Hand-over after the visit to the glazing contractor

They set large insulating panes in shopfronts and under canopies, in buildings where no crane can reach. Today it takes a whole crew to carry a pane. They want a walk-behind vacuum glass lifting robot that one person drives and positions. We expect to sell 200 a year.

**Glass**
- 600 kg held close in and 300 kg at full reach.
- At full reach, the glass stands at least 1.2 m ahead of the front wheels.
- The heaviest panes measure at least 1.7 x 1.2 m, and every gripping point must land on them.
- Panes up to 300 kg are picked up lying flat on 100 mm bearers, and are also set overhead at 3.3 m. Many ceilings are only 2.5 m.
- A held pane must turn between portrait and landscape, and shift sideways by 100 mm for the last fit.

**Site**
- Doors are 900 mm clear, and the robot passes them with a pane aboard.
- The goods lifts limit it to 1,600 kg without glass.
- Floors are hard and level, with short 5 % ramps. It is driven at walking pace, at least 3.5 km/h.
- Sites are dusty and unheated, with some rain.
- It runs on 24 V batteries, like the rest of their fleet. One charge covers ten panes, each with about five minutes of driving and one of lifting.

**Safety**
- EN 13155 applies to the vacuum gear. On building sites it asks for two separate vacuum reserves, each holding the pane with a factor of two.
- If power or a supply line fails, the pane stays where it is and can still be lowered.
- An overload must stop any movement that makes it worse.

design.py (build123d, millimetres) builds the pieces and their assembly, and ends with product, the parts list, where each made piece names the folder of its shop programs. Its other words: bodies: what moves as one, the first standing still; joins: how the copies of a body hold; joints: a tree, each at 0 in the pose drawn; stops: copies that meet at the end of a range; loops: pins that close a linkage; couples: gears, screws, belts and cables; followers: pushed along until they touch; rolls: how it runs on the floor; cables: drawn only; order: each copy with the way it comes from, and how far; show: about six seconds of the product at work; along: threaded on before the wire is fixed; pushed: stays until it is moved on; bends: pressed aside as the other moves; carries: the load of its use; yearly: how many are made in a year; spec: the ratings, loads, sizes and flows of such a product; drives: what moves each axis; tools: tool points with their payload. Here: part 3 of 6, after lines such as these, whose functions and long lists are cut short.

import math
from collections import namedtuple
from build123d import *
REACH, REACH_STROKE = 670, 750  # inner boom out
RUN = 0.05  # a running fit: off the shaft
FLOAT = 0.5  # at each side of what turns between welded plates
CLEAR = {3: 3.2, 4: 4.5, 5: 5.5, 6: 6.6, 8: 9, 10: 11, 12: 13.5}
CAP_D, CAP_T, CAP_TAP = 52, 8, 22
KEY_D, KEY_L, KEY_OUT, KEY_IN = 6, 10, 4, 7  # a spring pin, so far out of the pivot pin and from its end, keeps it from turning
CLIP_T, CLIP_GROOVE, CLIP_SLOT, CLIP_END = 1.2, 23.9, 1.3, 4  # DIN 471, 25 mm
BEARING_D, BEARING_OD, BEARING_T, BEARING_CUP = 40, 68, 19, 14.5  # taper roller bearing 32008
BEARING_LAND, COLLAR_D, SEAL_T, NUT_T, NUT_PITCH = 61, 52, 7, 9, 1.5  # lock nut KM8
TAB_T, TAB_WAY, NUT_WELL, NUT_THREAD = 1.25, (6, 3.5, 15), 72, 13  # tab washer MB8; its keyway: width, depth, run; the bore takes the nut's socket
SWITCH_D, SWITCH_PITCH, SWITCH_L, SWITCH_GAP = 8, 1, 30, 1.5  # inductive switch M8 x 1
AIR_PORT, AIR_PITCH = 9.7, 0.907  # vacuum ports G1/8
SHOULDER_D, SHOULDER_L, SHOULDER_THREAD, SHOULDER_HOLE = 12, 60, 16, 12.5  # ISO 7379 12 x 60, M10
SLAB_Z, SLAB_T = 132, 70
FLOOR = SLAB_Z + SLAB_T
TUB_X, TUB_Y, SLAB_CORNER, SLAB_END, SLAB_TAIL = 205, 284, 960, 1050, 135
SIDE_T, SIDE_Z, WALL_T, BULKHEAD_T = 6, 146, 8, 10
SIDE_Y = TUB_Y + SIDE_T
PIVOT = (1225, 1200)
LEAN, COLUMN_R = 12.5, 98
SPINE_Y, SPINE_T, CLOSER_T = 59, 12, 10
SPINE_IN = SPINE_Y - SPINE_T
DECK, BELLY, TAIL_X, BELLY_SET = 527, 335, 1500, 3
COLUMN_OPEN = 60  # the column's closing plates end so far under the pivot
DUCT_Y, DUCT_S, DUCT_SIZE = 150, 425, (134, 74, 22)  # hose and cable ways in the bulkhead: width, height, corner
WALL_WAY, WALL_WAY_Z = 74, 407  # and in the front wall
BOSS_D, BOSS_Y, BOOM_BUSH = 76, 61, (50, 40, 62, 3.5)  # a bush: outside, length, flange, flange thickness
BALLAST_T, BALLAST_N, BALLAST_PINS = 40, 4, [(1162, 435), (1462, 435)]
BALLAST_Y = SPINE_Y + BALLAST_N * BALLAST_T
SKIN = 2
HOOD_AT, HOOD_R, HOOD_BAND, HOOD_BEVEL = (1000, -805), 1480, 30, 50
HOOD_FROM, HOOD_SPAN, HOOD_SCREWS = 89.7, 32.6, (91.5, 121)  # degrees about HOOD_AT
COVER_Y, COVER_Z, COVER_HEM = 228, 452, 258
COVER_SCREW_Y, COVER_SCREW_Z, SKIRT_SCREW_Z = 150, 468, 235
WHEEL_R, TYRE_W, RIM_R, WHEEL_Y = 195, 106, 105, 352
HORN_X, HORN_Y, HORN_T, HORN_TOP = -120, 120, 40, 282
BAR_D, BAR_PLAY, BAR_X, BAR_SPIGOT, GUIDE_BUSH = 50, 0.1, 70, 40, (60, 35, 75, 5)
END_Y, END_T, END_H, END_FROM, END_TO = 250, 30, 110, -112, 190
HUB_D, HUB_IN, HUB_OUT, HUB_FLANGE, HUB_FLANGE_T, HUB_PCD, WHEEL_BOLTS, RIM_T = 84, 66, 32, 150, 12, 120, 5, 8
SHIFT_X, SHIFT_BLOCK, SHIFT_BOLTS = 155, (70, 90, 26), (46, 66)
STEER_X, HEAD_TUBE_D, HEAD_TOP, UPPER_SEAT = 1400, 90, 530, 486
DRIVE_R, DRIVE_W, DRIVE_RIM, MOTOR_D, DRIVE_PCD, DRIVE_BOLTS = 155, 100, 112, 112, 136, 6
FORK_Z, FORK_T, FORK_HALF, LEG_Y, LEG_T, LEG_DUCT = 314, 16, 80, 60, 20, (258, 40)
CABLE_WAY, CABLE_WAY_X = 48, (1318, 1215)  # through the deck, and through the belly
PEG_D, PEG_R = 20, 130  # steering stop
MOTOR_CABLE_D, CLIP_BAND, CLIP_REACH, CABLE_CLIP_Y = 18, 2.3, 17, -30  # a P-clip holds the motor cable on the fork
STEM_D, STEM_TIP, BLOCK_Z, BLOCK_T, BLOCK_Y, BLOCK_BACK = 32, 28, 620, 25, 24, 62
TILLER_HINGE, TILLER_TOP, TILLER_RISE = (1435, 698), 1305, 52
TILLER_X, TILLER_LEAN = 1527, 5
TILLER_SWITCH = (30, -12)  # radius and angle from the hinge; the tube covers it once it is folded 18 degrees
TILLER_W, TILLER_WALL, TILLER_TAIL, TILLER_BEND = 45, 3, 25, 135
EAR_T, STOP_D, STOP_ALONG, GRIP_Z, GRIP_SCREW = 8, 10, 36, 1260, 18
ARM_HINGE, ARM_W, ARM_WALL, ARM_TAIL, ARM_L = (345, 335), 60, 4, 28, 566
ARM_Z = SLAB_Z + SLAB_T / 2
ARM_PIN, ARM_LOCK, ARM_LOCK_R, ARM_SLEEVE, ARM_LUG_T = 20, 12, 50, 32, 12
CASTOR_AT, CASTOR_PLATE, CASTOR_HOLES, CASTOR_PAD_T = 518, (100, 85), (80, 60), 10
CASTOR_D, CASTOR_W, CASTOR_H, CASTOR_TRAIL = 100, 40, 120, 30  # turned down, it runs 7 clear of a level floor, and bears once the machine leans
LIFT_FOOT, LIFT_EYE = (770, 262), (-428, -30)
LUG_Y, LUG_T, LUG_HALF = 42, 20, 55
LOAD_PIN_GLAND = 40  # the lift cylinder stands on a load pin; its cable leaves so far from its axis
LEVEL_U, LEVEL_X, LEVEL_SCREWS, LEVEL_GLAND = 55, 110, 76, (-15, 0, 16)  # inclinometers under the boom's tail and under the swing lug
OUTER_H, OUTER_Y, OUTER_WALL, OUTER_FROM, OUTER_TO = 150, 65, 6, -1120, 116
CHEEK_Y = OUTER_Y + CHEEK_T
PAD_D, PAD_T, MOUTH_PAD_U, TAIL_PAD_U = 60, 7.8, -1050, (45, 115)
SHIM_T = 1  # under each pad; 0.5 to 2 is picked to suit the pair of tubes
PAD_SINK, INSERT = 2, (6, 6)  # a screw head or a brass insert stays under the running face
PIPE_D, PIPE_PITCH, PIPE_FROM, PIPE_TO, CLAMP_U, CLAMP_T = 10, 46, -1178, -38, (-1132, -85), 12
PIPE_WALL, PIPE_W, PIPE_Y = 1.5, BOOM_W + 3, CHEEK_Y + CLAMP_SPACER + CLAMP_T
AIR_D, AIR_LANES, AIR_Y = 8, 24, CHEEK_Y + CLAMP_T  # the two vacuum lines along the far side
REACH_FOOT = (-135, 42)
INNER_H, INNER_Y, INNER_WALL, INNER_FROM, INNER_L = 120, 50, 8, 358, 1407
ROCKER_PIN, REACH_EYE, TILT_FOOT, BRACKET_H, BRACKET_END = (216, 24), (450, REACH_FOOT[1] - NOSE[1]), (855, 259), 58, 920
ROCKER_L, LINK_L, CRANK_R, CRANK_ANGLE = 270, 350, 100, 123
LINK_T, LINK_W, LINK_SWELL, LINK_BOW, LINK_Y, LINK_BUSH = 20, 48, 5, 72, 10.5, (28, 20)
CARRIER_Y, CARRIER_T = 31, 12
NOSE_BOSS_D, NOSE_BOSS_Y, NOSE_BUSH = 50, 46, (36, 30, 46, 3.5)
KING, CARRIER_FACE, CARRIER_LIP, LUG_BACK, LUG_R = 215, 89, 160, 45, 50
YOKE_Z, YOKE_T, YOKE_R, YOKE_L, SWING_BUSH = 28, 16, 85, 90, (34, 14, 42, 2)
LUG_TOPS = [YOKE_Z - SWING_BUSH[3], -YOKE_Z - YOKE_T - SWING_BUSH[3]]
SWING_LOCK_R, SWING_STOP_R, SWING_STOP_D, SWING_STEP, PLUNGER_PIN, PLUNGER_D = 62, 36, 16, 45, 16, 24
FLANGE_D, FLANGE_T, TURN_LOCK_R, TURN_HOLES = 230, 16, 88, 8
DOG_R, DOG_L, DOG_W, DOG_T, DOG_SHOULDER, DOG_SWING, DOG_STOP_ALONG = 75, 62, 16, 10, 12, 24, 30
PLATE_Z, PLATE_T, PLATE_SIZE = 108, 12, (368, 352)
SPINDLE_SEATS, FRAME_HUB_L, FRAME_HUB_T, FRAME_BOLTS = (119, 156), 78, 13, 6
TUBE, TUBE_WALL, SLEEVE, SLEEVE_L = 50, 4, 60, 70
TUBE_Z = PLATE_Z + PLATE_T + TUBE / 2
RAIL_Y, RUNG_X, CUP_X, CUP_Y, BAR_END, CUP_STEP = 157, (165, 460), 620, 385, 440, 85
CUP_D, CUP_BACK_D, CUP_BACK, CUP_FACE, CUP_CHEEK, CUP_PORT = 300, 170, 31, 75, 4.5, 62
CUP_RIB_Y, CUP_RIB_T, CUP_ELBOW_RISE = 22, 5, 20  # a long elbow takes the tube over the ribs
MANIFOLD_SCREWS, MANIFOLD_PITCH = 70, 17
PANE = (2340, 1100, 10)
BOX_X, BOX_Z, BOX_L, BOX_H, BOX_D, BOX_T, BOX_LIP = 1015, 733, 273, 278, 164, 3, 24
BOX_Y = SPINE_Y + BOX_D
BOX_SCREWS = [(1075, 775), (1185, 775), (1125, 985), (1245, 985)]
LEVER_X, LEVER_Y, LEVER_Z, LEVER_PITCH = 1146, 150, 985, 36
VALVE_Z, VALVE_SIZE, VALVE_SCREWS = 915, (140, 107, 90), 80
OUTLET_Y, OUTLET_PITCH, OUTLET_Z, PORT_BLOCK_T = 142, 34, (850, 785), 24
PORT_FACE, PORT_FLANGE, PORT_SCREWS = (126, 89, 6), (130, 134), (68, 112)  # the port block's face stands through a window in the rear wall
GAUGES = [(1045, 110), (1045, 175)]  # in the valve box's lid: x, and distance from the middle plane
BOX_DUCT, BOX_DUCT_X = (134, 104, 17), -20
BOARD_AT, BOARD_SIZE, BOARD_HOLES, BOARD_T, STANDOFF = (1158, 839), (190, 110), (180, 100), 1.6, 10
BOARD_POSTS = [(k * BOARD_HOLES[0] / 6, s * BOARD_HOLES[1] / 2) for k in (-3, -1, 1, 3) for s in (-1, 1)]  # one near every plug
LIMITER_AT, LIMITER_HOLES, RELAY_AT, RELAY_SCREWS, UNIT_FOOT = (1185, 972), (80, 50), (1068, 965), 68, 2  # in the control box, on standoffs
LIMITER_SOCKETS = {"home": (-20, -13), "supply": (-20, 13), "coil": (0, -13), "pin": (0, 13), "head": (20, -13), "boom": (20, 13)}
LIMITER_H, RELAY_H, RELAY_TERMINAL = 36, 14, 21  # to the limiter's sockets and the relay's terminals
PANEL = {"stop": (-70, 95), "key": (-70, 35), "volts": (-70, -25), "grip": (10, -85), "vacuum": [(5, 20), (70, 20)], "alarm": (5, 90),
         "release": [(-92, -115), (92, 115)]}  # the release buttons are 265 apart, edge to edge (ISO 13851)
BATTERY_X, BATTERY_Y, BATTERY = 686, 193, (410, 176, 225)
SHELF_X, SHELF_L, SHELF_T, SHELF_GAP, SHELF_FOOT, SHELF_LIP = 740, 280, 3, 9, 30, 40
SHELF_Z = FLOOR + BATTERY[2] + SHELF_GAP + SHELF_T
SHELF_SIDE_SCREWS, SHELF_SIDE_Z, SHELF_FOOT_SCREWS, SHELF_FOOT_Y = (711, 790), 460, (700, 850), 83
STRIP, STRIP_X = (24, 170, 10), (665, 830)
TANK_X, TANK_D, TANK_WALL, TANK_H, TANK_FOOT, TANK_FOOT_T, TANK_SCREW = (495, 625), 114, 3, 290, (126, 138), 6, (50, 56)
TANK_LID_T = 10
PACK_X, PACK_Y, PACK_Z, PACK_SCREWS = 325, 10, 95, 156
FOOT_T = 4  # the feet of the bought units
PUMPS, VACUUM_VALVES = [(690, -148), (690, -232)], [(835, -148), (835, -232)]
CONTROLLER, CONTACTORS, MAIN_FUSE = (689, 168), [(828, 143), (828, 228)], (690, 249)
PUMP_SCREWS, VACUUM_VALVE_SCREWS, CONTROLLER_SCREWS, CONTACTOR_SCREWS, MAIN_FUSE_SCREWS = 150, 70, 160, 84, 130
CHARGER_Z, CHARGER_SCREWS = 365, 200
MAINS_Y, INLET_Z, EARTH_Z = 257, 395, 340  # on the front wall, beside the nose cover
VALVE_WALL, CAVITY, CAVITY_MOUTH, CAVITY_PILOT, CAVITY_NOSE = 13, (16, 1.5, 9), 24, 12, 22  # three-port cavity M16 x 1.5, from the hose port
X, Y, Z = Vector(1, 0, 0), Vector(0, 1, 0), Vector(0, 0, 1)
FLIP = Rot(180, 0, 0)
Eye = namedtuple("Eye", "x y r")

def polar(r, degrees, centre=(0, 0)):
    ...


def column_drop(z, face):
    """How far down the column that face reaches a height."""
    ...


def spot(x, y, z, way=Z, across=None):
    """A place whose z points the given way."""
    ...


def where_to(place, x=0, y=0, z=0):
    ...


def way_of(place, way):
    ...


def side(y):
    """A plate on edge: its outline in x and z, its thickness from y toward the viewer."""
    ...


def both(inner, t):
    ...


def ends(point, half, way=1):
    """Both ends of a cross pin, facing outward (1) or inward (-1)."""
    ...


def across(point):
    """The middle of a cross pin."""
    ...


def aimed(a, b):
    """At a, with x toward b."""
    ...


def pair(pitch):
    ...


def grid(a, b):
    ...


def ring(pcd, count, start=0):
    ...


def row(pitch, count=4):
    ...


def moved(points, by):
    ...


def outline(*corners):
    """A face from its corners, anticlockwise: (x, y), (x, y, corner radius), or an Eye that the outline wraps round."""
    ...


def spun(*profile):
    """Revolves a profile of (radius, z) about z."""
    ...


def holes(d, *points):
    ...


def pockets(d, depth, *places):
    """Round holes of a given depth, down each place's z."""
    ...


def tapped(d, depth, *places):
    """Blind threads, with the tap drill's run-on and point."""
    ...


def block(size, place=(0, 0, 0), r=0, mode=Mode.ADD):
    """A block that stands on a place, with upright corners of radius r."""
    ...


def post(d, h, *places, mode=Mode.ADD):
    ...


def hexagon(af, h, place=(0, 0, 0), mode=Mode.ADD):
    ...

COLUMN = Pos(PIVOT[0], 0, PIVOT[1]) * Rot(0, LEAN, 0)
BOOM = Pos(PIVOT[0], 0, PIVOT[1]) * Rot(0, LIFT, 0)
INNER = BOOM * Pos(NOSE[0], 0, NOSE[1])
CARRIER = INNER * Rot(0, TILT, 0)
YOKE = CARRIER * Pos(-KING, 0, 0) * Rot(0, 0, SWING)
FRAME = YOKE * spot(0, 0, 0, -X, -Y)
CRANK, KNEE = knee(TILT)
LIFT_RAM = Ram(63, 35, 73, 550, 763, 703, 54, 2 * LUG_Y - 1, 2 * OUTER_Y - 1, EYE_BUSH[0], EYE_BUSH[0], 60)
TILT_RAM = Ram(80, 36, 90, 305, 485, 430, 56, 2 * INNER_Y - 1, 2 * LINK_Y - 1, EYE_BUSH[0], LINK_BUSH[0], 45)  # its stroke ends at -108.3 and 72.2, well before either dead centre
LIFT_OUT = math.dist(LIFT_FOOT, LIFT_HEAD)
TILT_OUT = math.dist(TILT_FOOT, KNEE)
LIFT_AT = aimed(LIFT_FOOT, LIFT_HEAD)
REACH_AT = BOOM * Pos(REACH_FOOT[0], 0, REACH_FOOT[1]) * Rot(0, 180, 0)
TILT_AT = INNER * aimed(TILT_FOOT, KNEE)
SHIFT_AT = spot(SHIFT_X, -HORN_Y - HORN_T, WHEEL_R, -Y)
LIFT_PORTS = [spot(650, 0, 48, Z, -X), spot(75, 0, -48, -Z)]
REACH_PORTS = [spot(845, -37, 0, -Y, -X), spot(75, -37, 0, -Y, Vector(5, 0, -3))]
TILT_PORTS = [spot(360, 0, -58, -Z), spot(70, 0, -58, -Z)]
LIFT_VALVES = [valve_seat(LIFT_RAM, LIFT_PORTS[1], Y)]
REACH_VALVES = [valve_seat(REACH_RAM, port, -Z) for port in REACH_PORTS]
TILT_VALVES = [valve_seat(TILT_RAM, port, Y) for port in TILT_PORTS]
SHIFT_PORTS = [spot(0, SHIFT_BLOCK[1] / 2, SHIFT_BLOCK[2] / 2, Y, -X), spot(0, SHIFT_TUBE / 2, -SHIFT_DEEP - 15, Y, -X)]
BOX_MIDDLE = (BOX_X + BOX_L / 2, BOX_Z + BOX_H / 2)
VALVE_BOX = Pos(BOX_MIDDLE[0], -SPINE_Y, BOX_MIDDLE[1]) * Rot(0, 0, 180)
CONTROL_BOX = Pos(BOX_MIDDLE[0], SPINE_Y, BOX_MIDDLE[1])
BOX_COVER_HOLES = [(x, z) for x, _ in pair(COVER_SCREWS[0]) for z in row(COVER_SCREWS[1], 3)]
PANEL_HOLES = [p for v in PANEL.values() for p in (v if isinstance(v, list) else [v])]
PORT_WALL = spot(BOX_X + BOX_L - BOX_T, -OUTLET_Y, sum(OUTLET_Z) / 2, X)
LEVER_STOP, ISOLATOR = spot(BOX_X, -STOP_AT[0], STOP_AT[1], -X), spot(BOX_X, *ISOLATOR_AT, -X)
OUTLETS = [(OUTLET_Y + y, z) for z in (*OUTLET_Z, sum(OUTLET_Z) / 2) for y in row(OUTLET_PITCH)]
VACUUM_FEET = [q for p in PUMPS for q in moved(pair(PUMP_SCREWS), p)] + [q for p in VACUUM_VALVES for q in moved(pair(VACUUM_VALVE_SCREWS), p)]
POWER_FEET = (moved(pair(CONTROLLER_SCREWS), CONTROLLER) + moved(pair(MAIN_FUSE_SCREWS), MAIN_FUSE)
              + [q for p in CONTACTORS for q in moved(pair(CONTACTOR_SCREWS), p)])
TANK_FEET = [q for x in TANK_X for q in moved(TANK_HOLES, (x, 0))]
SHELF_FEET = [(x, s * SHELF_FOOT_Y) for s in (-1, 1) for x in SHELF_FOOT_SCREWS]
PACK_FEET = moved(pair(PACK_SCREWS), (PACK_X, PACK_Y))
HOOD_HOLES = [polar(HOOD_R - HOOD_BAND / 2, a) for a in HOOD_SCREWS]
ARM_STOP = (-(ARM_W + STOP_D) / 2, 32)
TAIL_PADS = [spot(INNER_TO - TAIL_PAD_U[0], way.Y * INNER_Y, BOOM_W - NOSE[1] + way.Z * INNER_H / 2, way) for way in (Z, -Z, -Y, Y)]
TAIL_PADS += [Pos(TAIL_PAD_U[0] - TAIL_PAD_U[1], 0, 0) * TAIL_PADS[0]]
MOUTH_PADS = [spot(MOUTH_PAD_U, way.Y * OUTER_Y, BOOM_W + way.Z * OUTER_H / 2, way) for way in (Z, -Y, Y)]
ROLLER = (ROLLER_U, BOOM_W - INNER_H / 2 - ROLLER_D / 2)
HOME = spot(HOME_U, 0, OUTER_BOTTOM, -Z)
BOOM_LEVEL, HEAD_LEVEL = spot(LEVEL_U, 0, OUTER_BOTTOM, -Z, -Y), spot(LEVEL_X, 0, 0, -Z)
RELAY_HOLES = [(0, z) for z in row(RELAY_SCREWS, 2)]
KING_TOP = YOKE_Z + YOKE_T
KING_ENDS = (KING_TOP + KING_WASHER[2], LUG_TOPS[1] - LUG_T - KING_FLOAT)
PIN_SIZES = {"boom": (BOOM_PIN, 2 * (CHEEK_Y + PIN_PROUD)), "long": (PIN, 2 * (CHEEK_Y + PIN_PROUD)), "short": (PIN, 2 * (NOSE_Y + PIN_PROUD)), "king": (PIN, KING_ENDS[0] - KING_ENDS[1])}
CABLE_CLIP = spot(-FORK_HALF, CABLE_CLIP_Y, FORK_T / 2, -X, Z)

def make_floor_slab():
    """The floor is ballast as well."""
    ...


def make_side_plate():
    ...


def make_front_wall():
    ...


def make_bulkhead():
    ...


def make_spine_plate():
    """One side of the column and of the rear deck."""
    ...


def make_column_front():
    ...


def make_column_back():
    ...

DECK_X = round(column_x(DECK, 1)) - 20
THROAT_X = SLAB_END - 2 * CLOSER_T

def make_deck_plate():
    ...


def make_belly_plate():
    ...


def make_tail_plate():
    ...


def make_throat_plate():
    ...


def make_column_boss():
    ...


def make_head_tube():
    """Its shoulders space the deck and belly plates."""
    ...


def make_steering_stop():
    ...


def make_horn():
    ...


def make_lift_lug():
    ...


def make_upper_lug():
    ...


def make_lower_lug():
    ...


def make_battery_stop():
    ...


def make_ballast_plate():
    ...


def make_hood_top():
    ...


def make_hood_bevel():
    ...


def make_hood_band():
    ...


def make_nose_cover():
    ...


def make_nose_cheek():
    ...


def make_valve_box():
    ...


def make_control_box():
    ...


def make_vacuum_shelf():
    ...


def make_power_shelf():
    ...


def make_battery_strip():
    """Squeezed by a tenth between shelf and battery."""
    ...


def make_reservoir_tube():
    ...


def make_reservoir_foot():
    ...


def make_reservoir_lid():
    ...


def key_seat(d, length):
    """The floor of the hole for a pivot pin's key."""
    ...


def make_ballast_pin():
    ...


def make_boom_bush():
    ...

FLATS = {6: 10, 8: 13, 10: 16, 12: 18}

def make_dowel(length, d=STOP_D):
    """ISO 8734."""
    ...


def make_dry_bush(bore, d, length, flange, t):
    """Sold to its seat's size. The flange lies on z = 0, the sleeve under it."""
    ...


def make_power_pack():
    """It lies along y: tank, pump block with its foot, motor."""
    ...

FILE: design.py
# ======================================================================== Bought: wheels

def make_tyre():
    half, lugs = TYRE_W / 2, 30
    wall = [(RIM_R, half - 9), (RIM_R + 11, half - 7), (150, half, 60), (WHEEL_R - 5, half - 5, 14), (WHEEL_R, 14, 40)]
    with BuildPart() as tyre:
        spun(*[(p[0], -p[1], *p[2:]) for p in wall], *wall[::-1])
        grooves = [Rot(0, 0, 360 * (k + s / 4) / lugs) * Pos(WHEEL_R, 0, s * (half / 2 + 6)) * Rot(20, 0, 0) for k in range(lugs) for s in (-1, 1)]
        with Locations(*grooves):
            Box(24, 12, half + 4, mode=Mode.SUBTRACT)
    return tyre.part


def make_rim():
    """A split rim; its disc lies on z = 0."""
    half, bore = TYRE_W / 2, HUB_D / 2 + 0.2
    lip = [(RIM_R, half - 9), (RIM_R + 11, half - 7), (RIM_R + 11, half - 2), (RIM_R - 4, half - 5)]
    with BuildPart() as rim:
        spun((bore, 0), (RIM_R - 10, 0), *[(r, -z) for r, z in lip[::-1]], *lip, (RIM_R - 14, RIM_T, 8), (bore, RIM_T))
        holes(CLEAR[12], *ring(HUB_PCD, WHEEL_BOLTS, 90))
    return rim.part


def make_rim_bolt():
    with BuildPart() as bolt:
        hexagon(11, 6)
    return bolt.part


DRUM_D, MOTOR_L = 150, 72


def make_drive_case():
    """Gear case of the drive wheel: z points to the motor, and the flange's face lies on z = 0."""
    with BuildPart() as case:
        post(2 * FORK_HALF, 12, (0, 0, -12))
        post(DRUM_D, 95, (0, 0, -95))
        pockets(8, 14, *ring(DRIVE_PCD, DRIVE_BOLTS))
    return case.part


def make_drive_motor():
    with BuildPart() as motor:
        post(MOTOR_D, MOTOR_L)
    return motor.part


def make_drive_brake():
    with BuildPart() as brake:
        post(MOTOR_D, 48)
        chamfer(brake.edges().sort_by(Axis.Z)[-1], 4)
        pockets(10, 5, *[(*p, 48) for p in ring(84, 3, 30)])
    return brake.part


def make_drive_hub():
    half, drum = DRIVE_W / 2, DRUM_D / 2 + 0.1
    with BuildPart() as hub:
        spun((0, -half), (DRIVE_RIM - 10, -half), (DRIVE_RIM - 10, half - 14), (drum, half - 14), (drum, LEG_Y - 95.1), (0, LEG_Y - 95.1))
    return hub.part


def make_drive_rim():
    with BuildPart() as rim:
        post(2 * DRIVE_RIM + 12, DRIVE_W, (0, 0, -DRIVE_W / 2))
        holes(2 * DRIVE_RIM - 20, (0, 0))
    return rim.part


def make_drive_tyre():
    half = DRIVE_W / 2
    with BuildPart() as tyre:
        spun((DRIVE_RIM + 6, -half), (DRIVE_R, 4 - half, 12), (DRIVE_R, half - 4, 12), (DRIVE_RIM + 6, half))
        with Locations(*[Rot(0, 0, 15 * k) * Pos(DRIVE_R, 0, s * 26) * Rot(s * 30, 0, 0) for k in range(24) for s in (-1, 1)]):
            Box(7, 3, 44, mode=Mode.SUBTRACT)
    return tyre.part


CASTOR_AXLE = Pos(-CASTOR_TRAIL, 0, CASTOR_H - CASTOR_D / 2) * Rot(90, 0, 0)


def make_castor_plate():
    """The castor stands on z = 0, wheel up."""
    with BuildPart() as plate:
        block((*CASTOR_PLATE, 3), r=8)
        post(58, 9)
        post(12, 17)
        post(20, 3, (0, 0, 17))
        holes(CLEAR[8], *grid(*CASTOR_HOLES))
    return plate.part


def make_castor_fork():
    axle = CASTOR_H - CASTOR_D / 2
    with BuildPart() as fork:
        extrude(Plane.XZ * outline((-30, 13), (30, 13), (30, 24), Eye(-CASTOR_TRAIL, axle, 13)), 24.5, both=True)
        block((120, 44, CASTOR_H), (0, 0, 16.9), mode=Mode.SUBTRACT)
        post(64, 4, (0, 0, 9.1))
        holes(12.2, (0, 0))
        post(10, 49, CASTOR_AXLE * Pos(0, 0, -24.5))
        for way in (Rot(0, 0, 0), Rot(180, 0, 0)):
            hexagon(16, 6, CASTOR_AXLE * way * Pos(0, 0, 24.5))
    return fork.part


def make_castor_wheel():
    with BuildPart() as wheel:
        spun((5.1, -21.8), (11, -21.8), (13, -10), (30, -10), (38, -CASTOR_W / 2), (38, CASTOR_W / 2), (30, 10), (13, 10), (11, 21.8), (5.1, 21.8))
    return wheel.part


def make_castor_tread():
    with BuildPart() as tread:
        spun((38, -CASTOR_W / 2), (CASTOR_D / 2, -CASTOR_W / 2, 6), (CASTOR_D / 2, CASTOR_W / 2, 6), (38, CASTOR_W / 2))
    return tread.part


# ======================================================================== Bought: tiller head

GRIP_NECK, THROTTLE_W = (62, 57, 36), 34
GRIP_ROWS = [(36, -31, 31, 28.5), (81, -45, 52, 46), (126, -53, 64, 59), (172, -55, 68, 66)]  # z, front, back, half width
GRIP_CROWN = [(172, -53, 30, 50), (225, -53, 24, 48), (240, -46, 18, 44)]
GRIP_LOOP = [(0, 28, 50), (-4, 85, 62), (-10, 145, 105), (-18, 150, 165), (-22, 115, 190), (-22, 84, 192)]


def grip_loft(rows, ruled=False):
    faces = [Pos(0, 0, z) * outline((a, -h, 12), (b, -h, 12), (b, h, 12), (a, h, 12)) for z, a, b, h in rows]
    return Solid.make_loft([f.outer_wire() for f in faces], ruled)


def make_grip_housing():
    with BuildPart() as housing:
        block(GRIP_NECK, r=12)
        add([grip_loft(GRIP_ROWS), grip_loft(GRIP_CROWN, True)])
        block((TILLER_W + 0.4, TILLER_W + 0.4, TILLER_TOP - GRIP_Z), r=2 * TILLER_WALL, mode=Mode.SUBTRACT)
        holes(CLEAR[6], spot(0, 0, GRIP_SCREW, Y))
    return housing.part


def make_grip_loop(hand):
    with BuildPart() as loop:
        path = Edge.make_spline([Vector(x, hand * y, z) for x, y, z in GRIP_LOOP], tangents=[Y * hand, Y * -hand])
        add(Solid.sweep(Wire.make_circle(13, Plane(path @ 0, z_dir=path % 0)), Wire([path]), make_solid=True))
        add(grip_loft(GRIP_ROWS), mode=Mode.SUBTRACT)
    return loop.part


def make_throttle():
    """A butterfly thumb wheel, along z."""
    with BuildPart() as throttle:
        extrude(outline((-44, 10, 7), (-14, -17, 8), (14, -17, 8), (40, 14, 7), (0, 17, 20)), THROTTLE_W)
    return throttle.part


def make_horn_button():
    with BuildPart() as button:
        extrude(Plane.XZ * outline((20, 178), (48, 178, 6), (48, 206, 8), (20, 206)), 34, both=True)
        add(grip_loft(GRIP_CROWN, True), mode=Mode.SUBTRACT)
    return button.part


def make_side_button(hand):
    with BuildPart() as button:
        add(Solid.extrude(side(0) * outline((-38, 104, 4), (-26, 104, 4), (-10, 142, 4), (-22, 142, 4)), Y * hand * 66))
        add(grip_loft(GRIP_ROWS), mode=Mode.SUBTRACT)
    return button.part


def make_belly_button():
    with BuildPart() as button:
        add(grip_loft([(0, -46, 18, 44), (9, -48, 26, 50), (17, -36, 12, 38)]))
    return button.part


# ======================================================================== Bought: vacuum

def make_cup_back():
    """Cast back with two ribbed cheeks; the bolt lies along x at the origin, and the glass toward z."""
    half = TUBE / 2 + FLOAT
    with BuildPart() as back:
        post(CUP_BACK_D, 10, (0, 0, CUP_BACK))
        for x in (half, -half - CUP_CHEEK):
            extrude(Plane.YZ.offset(x) * outline((-60, CUP_BACK), (-42, -20, 44), (42, -20, 44), (60, CUP_BACK)), CUP_CHEEK, dir=X)
        rib = outline((half + 1, -8), (half + CUP_CHEEK + 2, -8), (CUP_BACK_D / 2 - 7, CUP_BACK), (half + 1, CUP_BACK))
        with Locations(*[Rot(0, 0, a) * side(y + CUP_RIB_T / 2) for a in (0, 180) for y, _ in pair(2 * CUP_RIB_Y)]):
            add(Solid.extrude(rib, Z * CUP_RIB_T))
        holes(SHOULDER_HOLE, spot(0, 0, 0, X))
        holes(AIR_PORT, (CUP_PORT, 0))
        for p in ring(CUP_BACK_D - 24, 6, 30):
            hexagon(10, 4, (*p, CUP_BACK - 4))
    return back.part


def make_cup_pad():
    top, r = CUP_BACK + 10, CUP_D / 2
    with BuildPart() as pad:
        spun((0, top), (CUP_BACK_D / 2 + 6, top), (r - 30, top + 11, 4), (r - 26, top + 19, 2), (r, CUP_FACE - 3), (r, CUP_FACE), (r - 16, CUP_FACE), (r - 28, CUP_FACE - 4), (0, CUP_FACE - 4))
        holes(8, (CUP_PORT, 0))
    return pad.part


def make_pane():
    with BuildPart() as pane:
        block((PANE[0] - 20, PANE[1] - 20, PANE[2]))
    return pane.part


def make_pane_edge():
    with BuildPart() as edge:
        block(PANE)
        block((PANE[0] - 20, PANE[1] - 20, PANE[2]), mode=Mode.SUBTRACT)
    return edge.part


def foot(pitch, width, d=6):
    """A unit's mounting foot, with two holes along x."""
    block((pitch + 16, width, FOOT_T), r=4)
    holes(CLEAR[d], *pair(pitch))


MANIFOLD_PORTS = {"near": spot(-MANIFOLD_PITCH, 13, 13, Y), **{name: spot(x, -13, 13, -Y) for name, x in zip(("far", "feed", "middle"), row(MANIFOLD_PITCH, 3))}}


def make_manifold():
    with BuildPart() as manifold:
        foot(MANIFOLD_SCREWS, 26, 4)
        block((52, 26, 22), r=2)
        post(12, 8, *MANIFOLD_PORTS.values())
    return manifold.part

def make_vacuum_pump():
    with BuildPart() as pump:
        foot(PUMP_SCREWS, 70)
        post(62, 85, spot(-62, 0, 35, X))
        block((46, 66, 92), (40, 0, 0), 8)
        post(10, 16, (40, -16, 92), (40, 16, 92))
    return pump.part


def make_vacuum_valve():
    with BuildPart() as valve:
        foot(VACUUM_VALVE_SCREWS, 66)
        block((46, 66, 34), r=3)
        post(30, 55, (0, -16, 34))  # filter bowl
        block((26, 26, 42), (0, 17, 34), 3)  # release coil
    return valve.part


# ======================================================================== Bought: electrics

TERMINALS = [(25 - BATTERY[0] / 2, s * 50) for s in (-1, 1)]


def make_battery():
    with BuildPart() as battery:
        block((BATTERY[0] - 4, BATTERY[1] - 4, BATTERY[2] - 25), r=8)
        block((*BATTERY[:2], 25), (0, 0, BATTERY[2] - 25), 8)
        for p in TERMINALS:
            post(20, 6, (*p, BATTERY[2]))
            hexagon(13, 13, (*p, BATTERY[2]))
    return battery.part


def make_controller():
    with BuildPart() as controller:
        foot(CONTROLLER_SCREWS, 116)
        block((140, 116, 44), r=8)
        post(12, 10, *[(x, 35, 44) for x in row(32)])  # B+, B-, M1, M2
        block((44, 16, 8), (0, -35, 44))  # keyed signal socket
    return controller.part


def make_contactor():
    with BuildPart() as contactor:
        foot(CONTACTOR_SCREWS, 56)
        post(52, 50)
        block((62, 48, 28), (0, 0, 50), 5)
        post(9, 16, (-18, 0, 78), (18, 0, 78))
    return contactor.part


def make_main_fuse():
    with BuildPart() as fuse:
        foot(MAIN_FUSE_SCREWS, 34)
        block((110, 34, 24), r=5)
        post(9, 14, (-32, 0, 24), (32, 0, 24))
        post(6, 14, (0, -8, 24), (0, 8, 24))  # the studs of the charger, and of the control and vacuum rails
    return fuse.part


def make_fuse_block():
    with BuildPart() as fuses:
        foot(VALVE_SCREWS, 36, 8)
        block((62, 36, 22), r=3)
        for x in row(13):
            block((5, 19, 10), (x, 0, 22))
    return fuses.part


def make_charger():
    with BuildPart() as charger:
        foot(CHARGER_SCREWS, 110)
        block((180, 110, 55), r=6)
        for y in row(12, 8):
            block((160, 4, 8), (0, y, 55))
    return charger.part


def make_load_sensor():
    """A load pin of a short pin's size. Its head and key lie toward -z; the other end takes a cap."""
    d, length = PIN_SIZES["short"]
    r, half = (d - RUN) / 2, length / 2
    with BuildPart() as sensor:
        spun((0, -half - CAP_T), (CAP_D / 2, -half - CAP_T, 1.5), (CAP_D / 2, -half), (r, -half), (r, half - 1), (r - 1, half), (0, half))
        post(KEY_D, KEY_L, key_seat(d, length))
        post(CAP_T - 1, LOAD_PIN_GLAND, spot(0, 0, -half - CAP_T / 2, X))
        tapped(10, CAP_TAP, (0, 0, half))
    return sensor.part


def make_inclinometer():
    with BuildPart() as sensor:
        foot(LEVEL_SCREWS, 30)
        block((50, 30, 12), r=3)
        post(8, LEVEL_GLAND[2], LEVEL_GLAND[:2])
    return sensor.part


def make_load_limiter():
    long, wide = LIMITER_HOLES
    with BuildPart() as limiter:
        block((long + 10, wide + 10, UNIT_FOOT), r=4)
        block((long - 12, wide + 10, LIMITER_H - 8), r=4)
        post(12, LIMITER_H, *LIMITER_SOCKETS.values())  # keyed sockets
        holes(CLEAR[3], *grid(*LIMITER_HOLES))
    return limiter.part


def make_home_relay():
    """It is plugged into a socket with the coil's terminals at one end, and the contact's at the other."""
    with BuildPart() as relay:
        block((26, RELAY_SCREWS + 10, UNIT_FOOT), r=3)
        block((26, RELAY_SCREWS - 12, RELAY_H), r=2)
        block((22, 28, 30), (0, 0, RELAY_H), 2)
        holes(CLEAR[3], *RELAY_HOLES)
    return relay.part


def make_proximity_switch():
    """Its face lies on z = 0."""
    with BuildPart() as switch:
        post(SWITCH_D, SWITCH_L)
    return switch.part


def make_switch_nut():
    """ISO 4035."""
    with BuildPart() as nut:
        hexagon(FLATS[8], 4)
        holes(SWITCH_D, (0, 0))
    return nut.part


def panel_neck():
    """An M22 neck and the contacts behind it; the panel's face lies on z = 0."""
    post(22, 14, (0, 0, -14))
    post(20, 42, (0, 0, -42))


def make_stop_button():
    with BuildPart() as button:
        panel_neck()
        spun((0, 0), (15, 0), (15, 10), (10, 10), (10, 18), (20, 18), (20, 28, 6), (0, 31))
    return button.part


def make_key_switch():
    with BuildPart() as switch:
        panel_neck()
        post(29, 14)
        block((22, 3, 24), (0, 0, 14), 1)
    return switch.part


def make_isolator():
    with BuildPart() as isolator:
        panel_neck()
        post(44, 12)
        block((52, 14, 20), (0, 0, 12), 5)
    return isolator.part


def make_panel_button():
    with BuildPart() as button:
        panel_neck()
        spun((0, 0), (14.5, 0), (14.5, 11, 3), (0, 12))
    return button.part


def make_release_button():
    """It lies sunk in a shroud."""
    with BuildPart() as button:
        panel_neck()
        spun((0, 0), (20, 0), (20, 18, 1), (16, 18), (16, 4), (14.5, 4), (14.5, 10, 3), (0, 11))
    return button.part


def make_vacuum_gauge():
    with BuildPart() as gauge:
        panel_neck()
        spun((0, 0), (21, 0), (21, 14, 2), (18, 14), (18, 12), (0, 12))
    return gauge.part


def make_vacuum_switch():
    with BuildPart() as switch:
        panel_neck()
        block((32, 32, 12), r=3)
        block((24, 13, 1), (0, 5, 11), mode=Mode.SUBTRACT)
    return switch.part


def make_mains_inlet():
    with BuildPart() as inlet:
        panel_neck()
        spun((0, 0), (16, 0), (16, 4), (14, 4), (14, 22, 3), (0, 22))  # with its cap on
    return inlet.part


def make_earth_terminal():
    with BuildPart() as lug:
        block((14, 30, FOOT_T), (0, 8, 0), 4)
        holes(CLEAR[6], (0, 0))
    return lug.part


def make_panel_nut():
    with BuildPart() as nut:
        hexagon(27, 6)
        holes(22, (0, 0))
    return nut.part


# ======================================================================== Where the pieces go

class Fitted:
    """The places of a small part that is used all over the machine, by what it is used for."""

    def __init__(self, name, **uses):
        self.name, self.uses = name, uses
        self.places = [place for places in uses.values() for place in places]

    def __call__(self, *uses):
        """The names of the copies."""
        every = [use for use, places in self.uses.items() for _ in places]
        return [f"{self.name}-{k + 1}" for use in uses for k, u in enumerate(every) if u == use]

    def steps(self, *uses, travel=60, sense=1):
        """Each copy comes in along its own axis."""
        places = [place for use in uses for place in self.uses[use]]
        return [put(name, way_of(place, Z * sense), travel) for name, place in zip(self(*uses), places)]


def put(copies, way=Z, travel=300):
    return {"put": [copies] if isinstance(copies, str) else copies, "from": tuple(Vector(way)), "travel": travel}


def within(frame, places):
    return [frame * place for place in places]


def lifted(places, by):
    return [place * Pos(0, 0, by) for place in places]


def on(frame, points, z=0):
    return [frame * Pos(x, y, z) for x, y in points]


SIDES = (-1, 1)
HERE = Pos(0, 0, 0)
HOOD = Pos(HOOD_AT[0], 0, HOOD_AT[1])
AXLE = Pos(0, 0, WHEEL_R)
WHEELS = [spot(0, s * WHEEL_Y, WHEEL_R, Y * s) for s in SIDES]
DRIVE = spot(STEER_X, 0, DRIVE_R, -Y)
TILLER = Pos(TILLER_HINGE[0], 0, TILLER_HINGE[1])
STALK = TILLER * Rot(0, TILLER_LEAN, 0)
LEANING = STALK * TILLER.inverse()
GRIP = LEANING * Pos(TILLER_X, 0, GRIP_Z)
TILLER_FEELER = TILLER * ends(polar(*TILLER_SWITCH), BLOCK_Y)[1]
ARMS = [Pos(ARM_HINGE[0], s * ARM_HINGE[1], ARM_Z) for s in SIDES]
CASTORS = [arm * Pos(CASTOR_AT, 0, ARM_W / 2 + CASTOR_PAD_T) for arm in ARMS]
LUG_TOP = SLAB_T / 2 + ARM_LUG_T
HINGE_PINS, LOCK_PINS = ([arm * Pos(x, 0, LUG_TOP) * Rot(0, 0, -90 * s) for arm, s in zip(ARMS, SIDES)] for x in (0, ARM_LOCK_R))
ROCKER = INNER * aimed(ROCKER_PIN, KNEE)
LINK = INNER * aimed(CRANK, KNEE)
KING_AT = CARRIER * Pos(-KING, 0, 0)
PLUNGERS = [YOKE * Pos(SWING_LOCK_R, 0, KING_TOP), FRAME * spot(0, TURN_LOCK_R, YOKE_L, -Z)]
DOG = FRAME * Pos(0, -DOG_R, YOKE_L - DOG_T - 2 * FLOAT) * Rot(0, 0, -90)
CUP_SPOTS = [(x, s * CUP_Y) for x in (-CUP_X, 0, CUP_X) for s in SIDES]
CUPS = [FRAME * Pos(x, y, TUBE_Z) * Rot(0, 0, 180 * (x > 0 or (x == 0 and y < 0))) for x, y in CUP_SPOTS]
SLEEVES = [FRAME * Pos(i * CUP_X, k * RAIL_Y, TUBE_Z) for i in SIDES for k in SIDES]
MANIFOLDS = [FRAME * spot(s * RUNG_X[1], 0, TUBE_Z - TUBE / 2, -Z, Y * s) for s in SIDES]
CLAMPS, AIR_CLAMPS = ([BOOM * spot(u, y, PIPE_W, Y * y) for u in CLAMP_U] for y in (-PIPE_Y, AIR_Y))
PIPES = [PIPE_W + w for w, _ in pair(PIPE_PITCH)]
UNIONS = [BOOM * spot(u, -PIPE_Y, w, way) for u, way in ((PIPE_FROM, -X), (PIPE_TO, X)) for w in PIPES]
VALVE = spot(LEVER_X, -SPINE_Y - BOX_T, VALVE_Z, -Y)
LEVERS = [Pos(LEVER_X + x, -LEVER_Y, LEVER_Z) for x in row(LEVER_PITCH)]
FUSES = spot(LEVER_X, SPINE_Y + BOX_T, VALVE_Z, Y)
BOARD = spot(BOARD_AT[0], SPINE_Y + STANDOFF, BOARD_AT[1], Y, -X)
COVERS = [spot(BOX_MIDDLE[0], s * BOX_Y, BOX_MIDDLE[1], Y * s, X * -s) for s in SIDES]
BATTERIES = [Pos(BATTERY_X, s * BATTERY_Y, FLOOR) for s in SIDES]
PACK = Pos(PACK_X, PACK_Y, FLOOR)
CHARGER = spot(TUB_X, 0, CHARGER_Z, -X)
SENSOR = across(LIFT_FOOT) * FLIP
LIMITER, RELAY = (spot(x, SPINE_Y + STANDOFF, z, Y) for x, z in (LIMITER_AT, RELAY_AT))
HOME_SWITCH = BOOM * HOME * Pos(0, 0, SWITCH_GAP - (OUTER_H - INNER_H) / 2)
SHELF = Pos(0, 0, SHELF_Z)
BULKHEAD = COLUMN * spot(-COLUMN_R, 0, -column_drop(FLOOR, -1), -X, -Y)
BOX_FLOORS = [Pos(BOX_MIDDLE[0], s * (SPINE_Y + BOX_D / 2), BOX_Z - BOX_T) for s in SIDES]
INLET, EARTH = spot(TUB_X, MAINS_Y, INLET_Z, -X), spot(TUB_X + WALL_T, MAINS_Y, EARTH_Z, X)
TILLER_BOLT, GRIP_BOLT = ends(TILLER_HINGE, BLOCK_Y + EAR_T), within(GRIP, ends((0, GRIP_SCREW), GRIP_NECK[1] / 2))
LIFT_ROD = LIFT_AT * Pos(LIFT_OUT - LIFT_RAM.closed, 0, 0)
REACH_ROD = REACH_AT * Pos(REACH, 0, 0)
TILT_ROD = TILT_AT * Pos(TILT_OUT - TILT_RAM.closed, 0, 0)

SEATS = dict(
    left=[WHEELS[0] * Pos(0, 0, SEAL_T + BEARING_T - HUB_IN) * FLIP, WHEELS[0]], right=[WHEELS[1] * Pos(0, 0, SEAL_T + BEARING_T - HUB_IN) * FLIP, WHEELS[1]],
    steer=[Pos(STEER_X, 0, BELLY + SEAL_T + BEARING_T) * FLIP, Pos(STEER_X, 0, UPPER_SEAT)],
    frame=[FRAME * Pos(0, 0, SPINDLE_SEATS[0] + BEARING_T) * FLIP, FRAME * Pos(0, 0, SPINDLE_SEATS[1])])
CUP_RINGS, CONES = Fitted("Bearing cup", **SEATS), Fitted("Bearing cone", **SEATS)
TAB_WASHERS = Fitted("Tab washer", **{use: lifted(seats[1:], BEARING_T) for use, seats in SEATS.items()})
LOCK_NUTS = Fitted("Lock nut", **{use: lifted(places, TAB_T) for use, places in TAB_WASHERS.uses.items()})
SEALS = Fitted("Hub seal", **{use: lifted(seats[:1], BEARING_T) for use, seats in SEATS.items()})
HUB_CAPS = Fitted("Hub cap", left=lifted(WHEELS[:1], HUB_OUT), right=lifted(WHEELS[1:], HUB_OUT), frame=lifted([FRAME], PLATE_Z + FRAME_HUB_L))
LONG_PINS = Fitted("Long pin", lift=[BOOM * across(LIFT_EYE)], reach=[BOOM * across(REACH_FOOT)])
SHORT_PINS = Fitted("Short pin", eye=[INNER * across(REACH_EYE)], rocker=[INNER * across(ROCKER_PIN)], nose=[INNER * across((0, 0))], tilt=[INNER * across(TILT_FOOT)])
PIVOT_PINS = {"pivot": ("boom", BOOM * across((0, 0))), "king": ("king", KING_AT * Pos(0, 0, sum(KING_ENDS) / 2)),
              **{use: (size, places[0]) for size, pins in (("long", LONG_PINS), ("short", SHORT_PINS)) for use, places in pins.uses.items()}}
PIN_KEYS = Fitted("Pin key", **{use: [place * key_seat(*PIN_SIZES[size])] for use, (size, place) in PIVOT_PINS.items()})
CAPS = Fitted(
    "Pin cap", ballast=[p for pin in BALLAST_PINS for p in ends(pin, BALLAST_Y)], bars=[p for s in SIDES for p in ends((s * BAR_X, WHEEL_R), END_Y + END_T)],
    foot=lifted([SENSOR], PIN_SIZES["short"][1] / 2), **{use: lifted([place * FLIP, place], PIN_SIZES[size][1] / 2) for use, (size, place) in PIVOT_PINS.items()})
CAP_SCREWS = Fitted("Cap screw", **{use: lifted(places, CAP_T) for use, places in CAPS.uses.items()})
CLIP_SEAT = FLOAT + (CLIP_SLOT - CLIP_T) / 2
CLIP_Y = CARRIER_Y + CARRIER_T + CLIP_SEAT
CLIPS = Fitted("Circlip", crank=within(INNER, ends(CRANK, CLIP_Y)), knee=within(INNER, ends(KNEE, CLIP_Y)), roller=within(BOOM, ends(ROLLER, CHEEK_Y + CLIP_SEAT)))
NOSE_BUSHES = Fitted("Nose bush", rocker=within(ROCKER, ends((0, 0), NOSE_BOSS_Y)), carrier=within(CARRIER, ends((0, 0), NOSE_BOSS_Y)))
WRAPPED = Fitted("Wrapped bush", near=[LINK * ends((x, 0), LINK_Y)[0] for x in (0, LINK_L)], far=[LINK * ends((x, 0), LINK_Y)[1] for x in (0, LINK_L)],
                 roller=within(BOOM, ends(ROLLER, OUTER_Y - 1 - LINK_BUSH[1])), tilt=[TILT_ROD * ends((TILT_RAM.closed, 0), TILT_RAM.eye_w / 2, -1)[0]])
EYE_BUSHES = Fitted("Eye bush", foot=within(LIFT_AT, ends((0, 0), LIFT_RAM.foot_w / 2, -1)), lift=within(LIFT_ROD, ends((LIFT_RAM.closed, 0), LIFT_RAM.eye_w / 2, -1)),
                    tilt=within(TILT_AT, ends((0, 0), TILT_RAM.foot_w / 2, -1)))
LEVELS = Fitted("Inclinometer", boom=[BOOM * BOOM_LEVEL], head=[KING_AT * Pos(0, 0, LUG_TOPS[1] - LUG_T) * HEAD_LEVEL])
FEELERS = Fitted("Proximity switch", tiller=[TILLER_FEELER])
FEELER_NUTS = Fitted("Switch nut", tiller=lifted([TILLER_FEELER], EAR_T), home=[BOOM * HOME])
FORK_CLIP = Pos(STEER_X, 0, FORK_Z) * CABLE_CLIP
M6 = Fitted(
    "Screw M6x12", hood=[p for hole in moved(HOOD_HOLES, HOOD_AT) for p in ends(hole, SIDE_Y + SKIN)], cover=[spot(TUB_X - SKIN, s * COVER_SCREW_Y, COVER_SCREW_Z, -X) for s in SIDES],
    boxes=[p for cover in COVERS for p in on(cover, BOX_COVER_HOLES, SKIN)], shelves=on(SHELF, VACUUM_FEET + POWER_FEET, FOOT_T), charger=on(CHARGER, pair(CHARGER_SCREWS), FOOT_T),
    earth=lifted([EARTH], FOOT_T), ports=on(PORT_WALL, grid(*PORT_SCREWS), BOX_T), fork=lifted([FORK_CLIP], CLIP_BAND),
    **{use: on(places[0], pair(LEVEL_SCREWS), FOOT_T) for use, places in LEVELS.uses.items()})
M4 = Fitted("Screw M4x8", manifolds=[p for m in MANIFOLDS for p in on(m, pair(MANIFOLD_SCREWS), FOOT_T)])
CLINCH = Fitted(
    "Clinch nut", **{box: [p * FLIP for p in on(cover, BOX_COVER_HOLES, -BOX_T)] for box, cover in zip(("Valve box", "Control box"), COVERS)},
    **{shelf: [p * FLIP for p in on(SHELF, feet, -SHELF_T)] for shelf, feet in (("Vacuum shelf", VACUUM_FEET), ("Power shelf", POWER_FEET))})
SHIMS = Fitted("Pad shim", mouth=[BOOM * p * Pos(0, 0, -OUTER_WALL) * FLIP for p in MOUTH_PADS], tail=within(INNER, TAIL_PADS))
WAY_GROMMETS = Fitted("Deck grommet", ways=[Pos(CABLE_WAY_X[0], 0, DECK - CLOSER_T), spot(CABLE_WAY_X[1], 0, BELLY + BELLY_SET + CLOSER_T, -Z)])
WALL_GROMMETS = Fitted("Wall grommet", ways=[spot(TUB_X + WALL_T, s * COVER_SCREW_Y, WALL_WAY_Z, -X) for s in SIDES])
DUCT_TRIMS = Fitted("Duct trim", ways=on(BULKHEAD, moved(pair(2 * DUCT_Y), (0, DUCT_S))))
BOX_TRIMS = Fitted("Box trim", ways=[p * Pos(BOX_DUCT_X, 0, 0) for p in BOX_FLOORS])
M8 = Fitted(
    "Screw M8x16", tanks=on(HERE, TANK_FEET, FLOOR + TANK_FOOT_T), shelves=on(HERE, SHELF_FEET, FLOOR + SHELF_T), boxes=[p for hole in BOX_SCREWS for p in ends(hole, SPINE_Y + BOX_T)],
    fuses=on(FUSES, pair(VALVE_SCREWS), FOOT_T), skirt=[spot(HORN_X - SKIN, s * (HORN_Y + HORN_T / 2), SKIRT_SCREW_Z, -X) for s in SIDES])
CASTOR_SCREWS = Fitted("Castor screw", left=on(CASTORS[0], grid(*CASTOR_HOLES), 3), right=on(CASTORS[1], grid(*CASTOR_HOLES), 3))
SIDE_SCREWS = Fitted("Side screw", shelves=[p for x in SHELF_SIDE_SCREWS for p in ends((x, SHELF_SIDE_Z), SIDE_Y)])
SIDE_NUTS = Fitted("Nut M8", shelves=[p for x in SHELF_SIDE_SCREWS for p in ends((x, SHELF_SIDE_Z), TUB_Y - SHELF_T, -1)])
PAD_SCREWS = Fitted("Mouth screw", pads=within(BOOM, MOUTH_PADS))
INSERTS = Fitted("Pad insert", pads=lifted(within(BOOM, MOUTH_PADS), -OUTER_WALL - SHIM_T))
TAIL_SCREWS = Fitted("Pad screw", pads=lifted(within(INNER, TAIL_PADS), SHIM_T + PAD_T - PAD_SINK))
M8_LONG = Fitted("Screw M8x35", clamps=lifted(AIR_CLAMPS, CLAMP_T))
CLAMP_SCREWS = Fitted("Clamp screw", clamps=lifted(CLAMPS, CLAMP_T))
DRIVE_SCREWS = Fitted("Screw M8x30", drive=on(DRIVE, ring(DRIVE_PCD, DRIVE_BOLTS), LEG_Y + LEG_T))
VALVE_BOLTS = Fitted("Valve screw", valve=on(VALVE, pair(VALVE_SCREWS), VALVE_SIZE[1]))
M10 = Fitted("Screw M10x35", shift=on(SHIFT_AT, grid(*SHIFT_BOLTS), SHIFT_BLOCK[2] - 11), pack=on(HERE, PACK_FEET, FLOOR + 12))
HUB_SCREWS = Fitted("Hub screw", hub=on(FRAME, ring(HUB_PCD, FRAME_BOLTS, 30), PLATE_Z + PLATE_T + FRAME_HUB_T))
WHEEL_SCREWS = Fitted("Wheel bolt", left=on(WHEELS[0], ring(HUB_PCD, WHEEL_BOLTS, 90), RIM_T), right=on(WHEELS[1], ring(HUB_PCD, WHEEL_BOLTS, 90), RIM_T))
RIM_BOLTS = Fitted("Rim bolt", left=on(WHEELS[0], ring(156, 8), RIM_T), right=on(WHEELS[1], ring(156, 8), RIM_T))
FRAME_NUTS = Fitted("Nut M10", bars=lifted(SLEEVES, SHOULDER_L / 2), cups=[p * spot(SHOULDER_L / 2, 0, 0, X) for p in CUPS])
FRAME_SCREWS = Fitted("Shoulder screw", **{use: [p * FLIP for p in places] for use, places in FRAME_NUTS.uses.items()})
ELBOWS = Fitted(
    "Oil elbow", lift=within(LIFT_AT, LIFT_PORTS), reach=within(REACH_AT, REACH_PORTS), tilt=within(TILT_AT, TILT_PORTS), shift=within(SHIFT_AT, SHIFT_PORTS),
    box=[spot(BOX_X + BOX_L, -y, z, X, Z if z == OUTLET_Z[0] else -Z) for y, z in OUTLETS[:8]])
FLOW_VALVES = Fitted("Flow valve", box=[spot(BOX_X + BOX_L, -y, z, X) for y, z in OUTLETS[8:]])
NIPPLES = Fitted("Grease nipple", pivot=[spot(PIVOT[0] + BOSS_D / 2, 0, PIVOT[1], X)], rocker=[ROCKER * spot(NOSE_BOSS_D / 2, 0, 0, X)], carrier=[CARRIER * spot(NOSE_BOSS_D / 2, 0, 0, X)])
HOLDING = Fitted("Holding valve", **{use: lifted(within(barrel, seats), CAVITY_MOUTH)
                                     for use, barrel, seats in (("lift", LIFT_AT, LIFT_VALVES), ("reach", REACH_AT, REACH_VALVES), ("tilt", TILT_AT, TILT_VALVES))})
CUP_ELBOWS = Fitted("Cup elbow", cups=[spot(*where_to(cup, CUP_PORT, 0, CUP_BACK), way_of(FRAME, -Z), way_of(FRAME, Y * -y)) for cup, (_, y) in zip(CUPS, CUP_SPOTS)])
AIR = Fitted("Air elbow", tanks=[spot(x, 0, FLOOR + TANK_FOOT_T + TANK_H + TANK_LID_T, Z, -Y) for x in TANK_X])
PANEL_AT = {name: on(COVERS[1], where if isinstance(where, list) else [where], SKIN) for name, where in PANEL.items()}
PANEL_AT |= {"stop": [*PANEL_AT["stop"], LEVER_STOP], "isolator": [ISOLATOR], "gauge": [Pos(x, -y, BOX_Z + BOX_H + BOX_T) for x, y in GAUGES]}
PANEL_NUTS = Fitted("Panel nut", panel=[p * FLIP for p in on(COVERS[1], PANEL_HOLES)], inlet=[INLET * Pos(0, 0, -WALL_T) * FLIP],
                    boxes=[p * FLIP for p in lifted([LEVER_STOP, ISOLATOR, *PANEL_AT["gauge"]], -BOX_T)])
UNIT_POSTS = on(LIMITER, grid(*LIMITER_HOLES)) + on(RELAY, RELAY_HOLES)
STANDOFFS = Fitted("Standoff", box=lifted(on(BOARD, BOARD_POSTS) + UNIT_POSTS, -STANDOFF))
BOARD_SCREWS = Fitted("Board screw", board=on(BOARD, BOARD_POSTS, BOARD_T), units=lifted(UNIT_POSTS, UNIT_FOOT))
PLUGS = Fitted("Tube plug", ends=[FRAME * spot(x, math.copysign(BAR_END, y), TUBE_Z, Y * y) for x, y in CUP_SPOTS])


def copies(piece, places):
    return [place * piece for place in (places.places if isinstance(places, Fitted) else places)]


if __name__ == "__main__":
    assembly = Compound(children=[
        Pos(0, 0, SLAB_Z) * make_floor_slab(),  # Floor slab-1
        *copies(make_side_plate(), both(TUB_Y, SIDE_T)),  # Side plate
        spot(TUB_X, 0, 0, X) * make_front_wall(),  # Front wall-1
        BULKHEAD * make_bulkhead(),  # Bulkhead-1
        *copies(make_spine_plate(), both(SPINE_IN, SPINE_T)),  # Spine plate
        COLUMN * spot(-COLUMN_R, 0, -COLUMN_OPEN, X, -Z) * make_column_front(),  # Column front-1
        COLUMN * spot(COLUMN_R, 0, -COLUMN_OPEN, -X, -Z) * make_column_back(),  # Column back-1
        Pos(DECK_X, 0, DECK - CLOSER_T) * make_deck_plate(),  # Deck plate-1
        Pos(THROAT_X, 0, BELLY + BELLY_SET) * make_belly_plate(),  # Belly plate-1
        spot(TAIL_X, 0, BELLY, -X, Z) * make_tail_plate(),  # Tail plate-1
        spot(THROAT_X, 0, FLOOR, X, Z) * make_throat_plate(),  # Throat plate-1
        across(PIVOT) * make_column_boss(),  # Column boss-1

        Pos(STEER_X, 0, BELLY) * make_head_tube(),  # Head tube-1
        Pos(STEER_X - PEG_R, 0, FORK_Z) * make_steering_stop(),  # Steering stop-1
        *copies(make_horn(), within(AXLE, both(HORN_Y, HORN_T))),  # Horn
        *copies(make_lift_lug(), within(Pos(LIFT_FOOT[0], 0, LIFT_FOOT[1]), both(LUG_Y, LUG_T))),  # Lift lug
        *copies(make_upper_lug(), [ARMS[0] * Pos(0, 0, LUG_TOP) * FLIP, ARMS[1] * Pos(0, 0, SLAB_T / 2)]),  # Upper lug
        *copies(make_lower_lug(), [ARMS[0] * Pos(0, 0, -SLAB_T / 2) * FLIP, ARMS[1] * Pos(0, 0, -LUG_TOP)]),  # Lower lug
        *copies(make_dowel(90), [arm * Pos(ARM_STOP[0], s * ARM_STOP[1], -45) for arm, s in zip(ARMS, SIDES)]),  # Arm stop
        *copies(make_battery_stop(), [b * spot(-BATTERY[0] / 2 - 11, -60, 10, Y) for b in BATTERIES]),  # Battery stop
        *copies(make_boom_bush(), ends(PIVOT, BOSS_Y)),  # Boom bush
        *copies(make_dry_bush(BAR_D, *GUIDE_BUSH), [p for s in SIDES for p in ends((s * BAR_X, WHEEL_R), HORN_Y + HORN_T)]),  # Guide bush
        *copies(make_ballast_plate(), [p for k in range(BALLAST_N) for p in both(SPINE_Y + k * BALLAST_T, BALLAST_T)]),  # Ballast plate
        *copies(make_ballast_pin(), [across(p) for p in BALLAST_PINS]),  # Ballast pin
        HOOD * side(0) * make_hood_top(),  # Hood top-1
        *copies(make_hood_bevel(), [HOOD * side(HOOD_BEVEL - SIDE_Y), HOOD * side(SIDE_Y - HOOD_BEVEL) * Rot(0, 0, 2 * HOOD_FROM + HOOD_SPAN) * FLIP]),  # Hood bevel
        *copies(make_hood_band(), within(HOOD, both(SIDE_Y, SKIN))),  # Hood band
        side(0) * make_nose_cover(),  # Nose cover-1
        *copies(make_nose_cheek(), both(COVER_Y, SKIN)),  # Nose cheek

        *copies(make_battery(), BATTERIES),  # Battery
        spot(SHELF_X, 0, 0, -X, -Y) * make_vacuum_shelf(),  # Vacuum shelf-1
        spot(SHELF_X, 0, 0, X, Y) * make_power_shelf(),  # Power shelf-1
        *copies(make_battery_strip(), on(SHELF, [(x, s * BATTERY_Y) for s in SIDES for x in STRIP_X], -SHELF_T - STRIP[2])),  # Battery strip
        *copies(make_reservoir_foot(), [Pos(x, 0, FLOOR) for x in TANK_X]),  # Reservoir foot
        *copies(make_reservoir_tube(), [Pos(x, 0, FLOOR + TANK_FOOT_T) for x in TANK_X]),  # Reservoir tube
        *copies(make_reservoir_lid(), [Pos(x, 0, FLOOR + TANK_FOOT_T + TANK_H) for x in TANK_X]),  # Reservoir lid
        PACK * make_power_pack(),  # Power pack-1
        *copies(make_vacuum_pump(), on(SHELF, PUMPS)),  # Vacuum pump
        *copies(make_vacuum_valve(), on(SHELF, VACUUM_VALVES)),  # Vacuum valve
        SHELF * Pos(*CONTROLLER) * make_controller(),  # Traction controller-1
        *copies(make_contactor(), on(SHELF, CONTACTORS)),  # Contactor
        SHELF * Pos(*MAIN_FUSE) * make_main_fuse(),  # Main fuse-1
        CHARGER * make_charger(),  # Charger-1
        INLET * make_mains_inlet(),  # Mains inlet-1
        EARTH * make_earth_terminal(),  # Earth terminal-1

        VALVE_BOX * make_valve_box(),  # Valve box-1
        CONTROL_BOX * make_control_box(),  # Control box-1
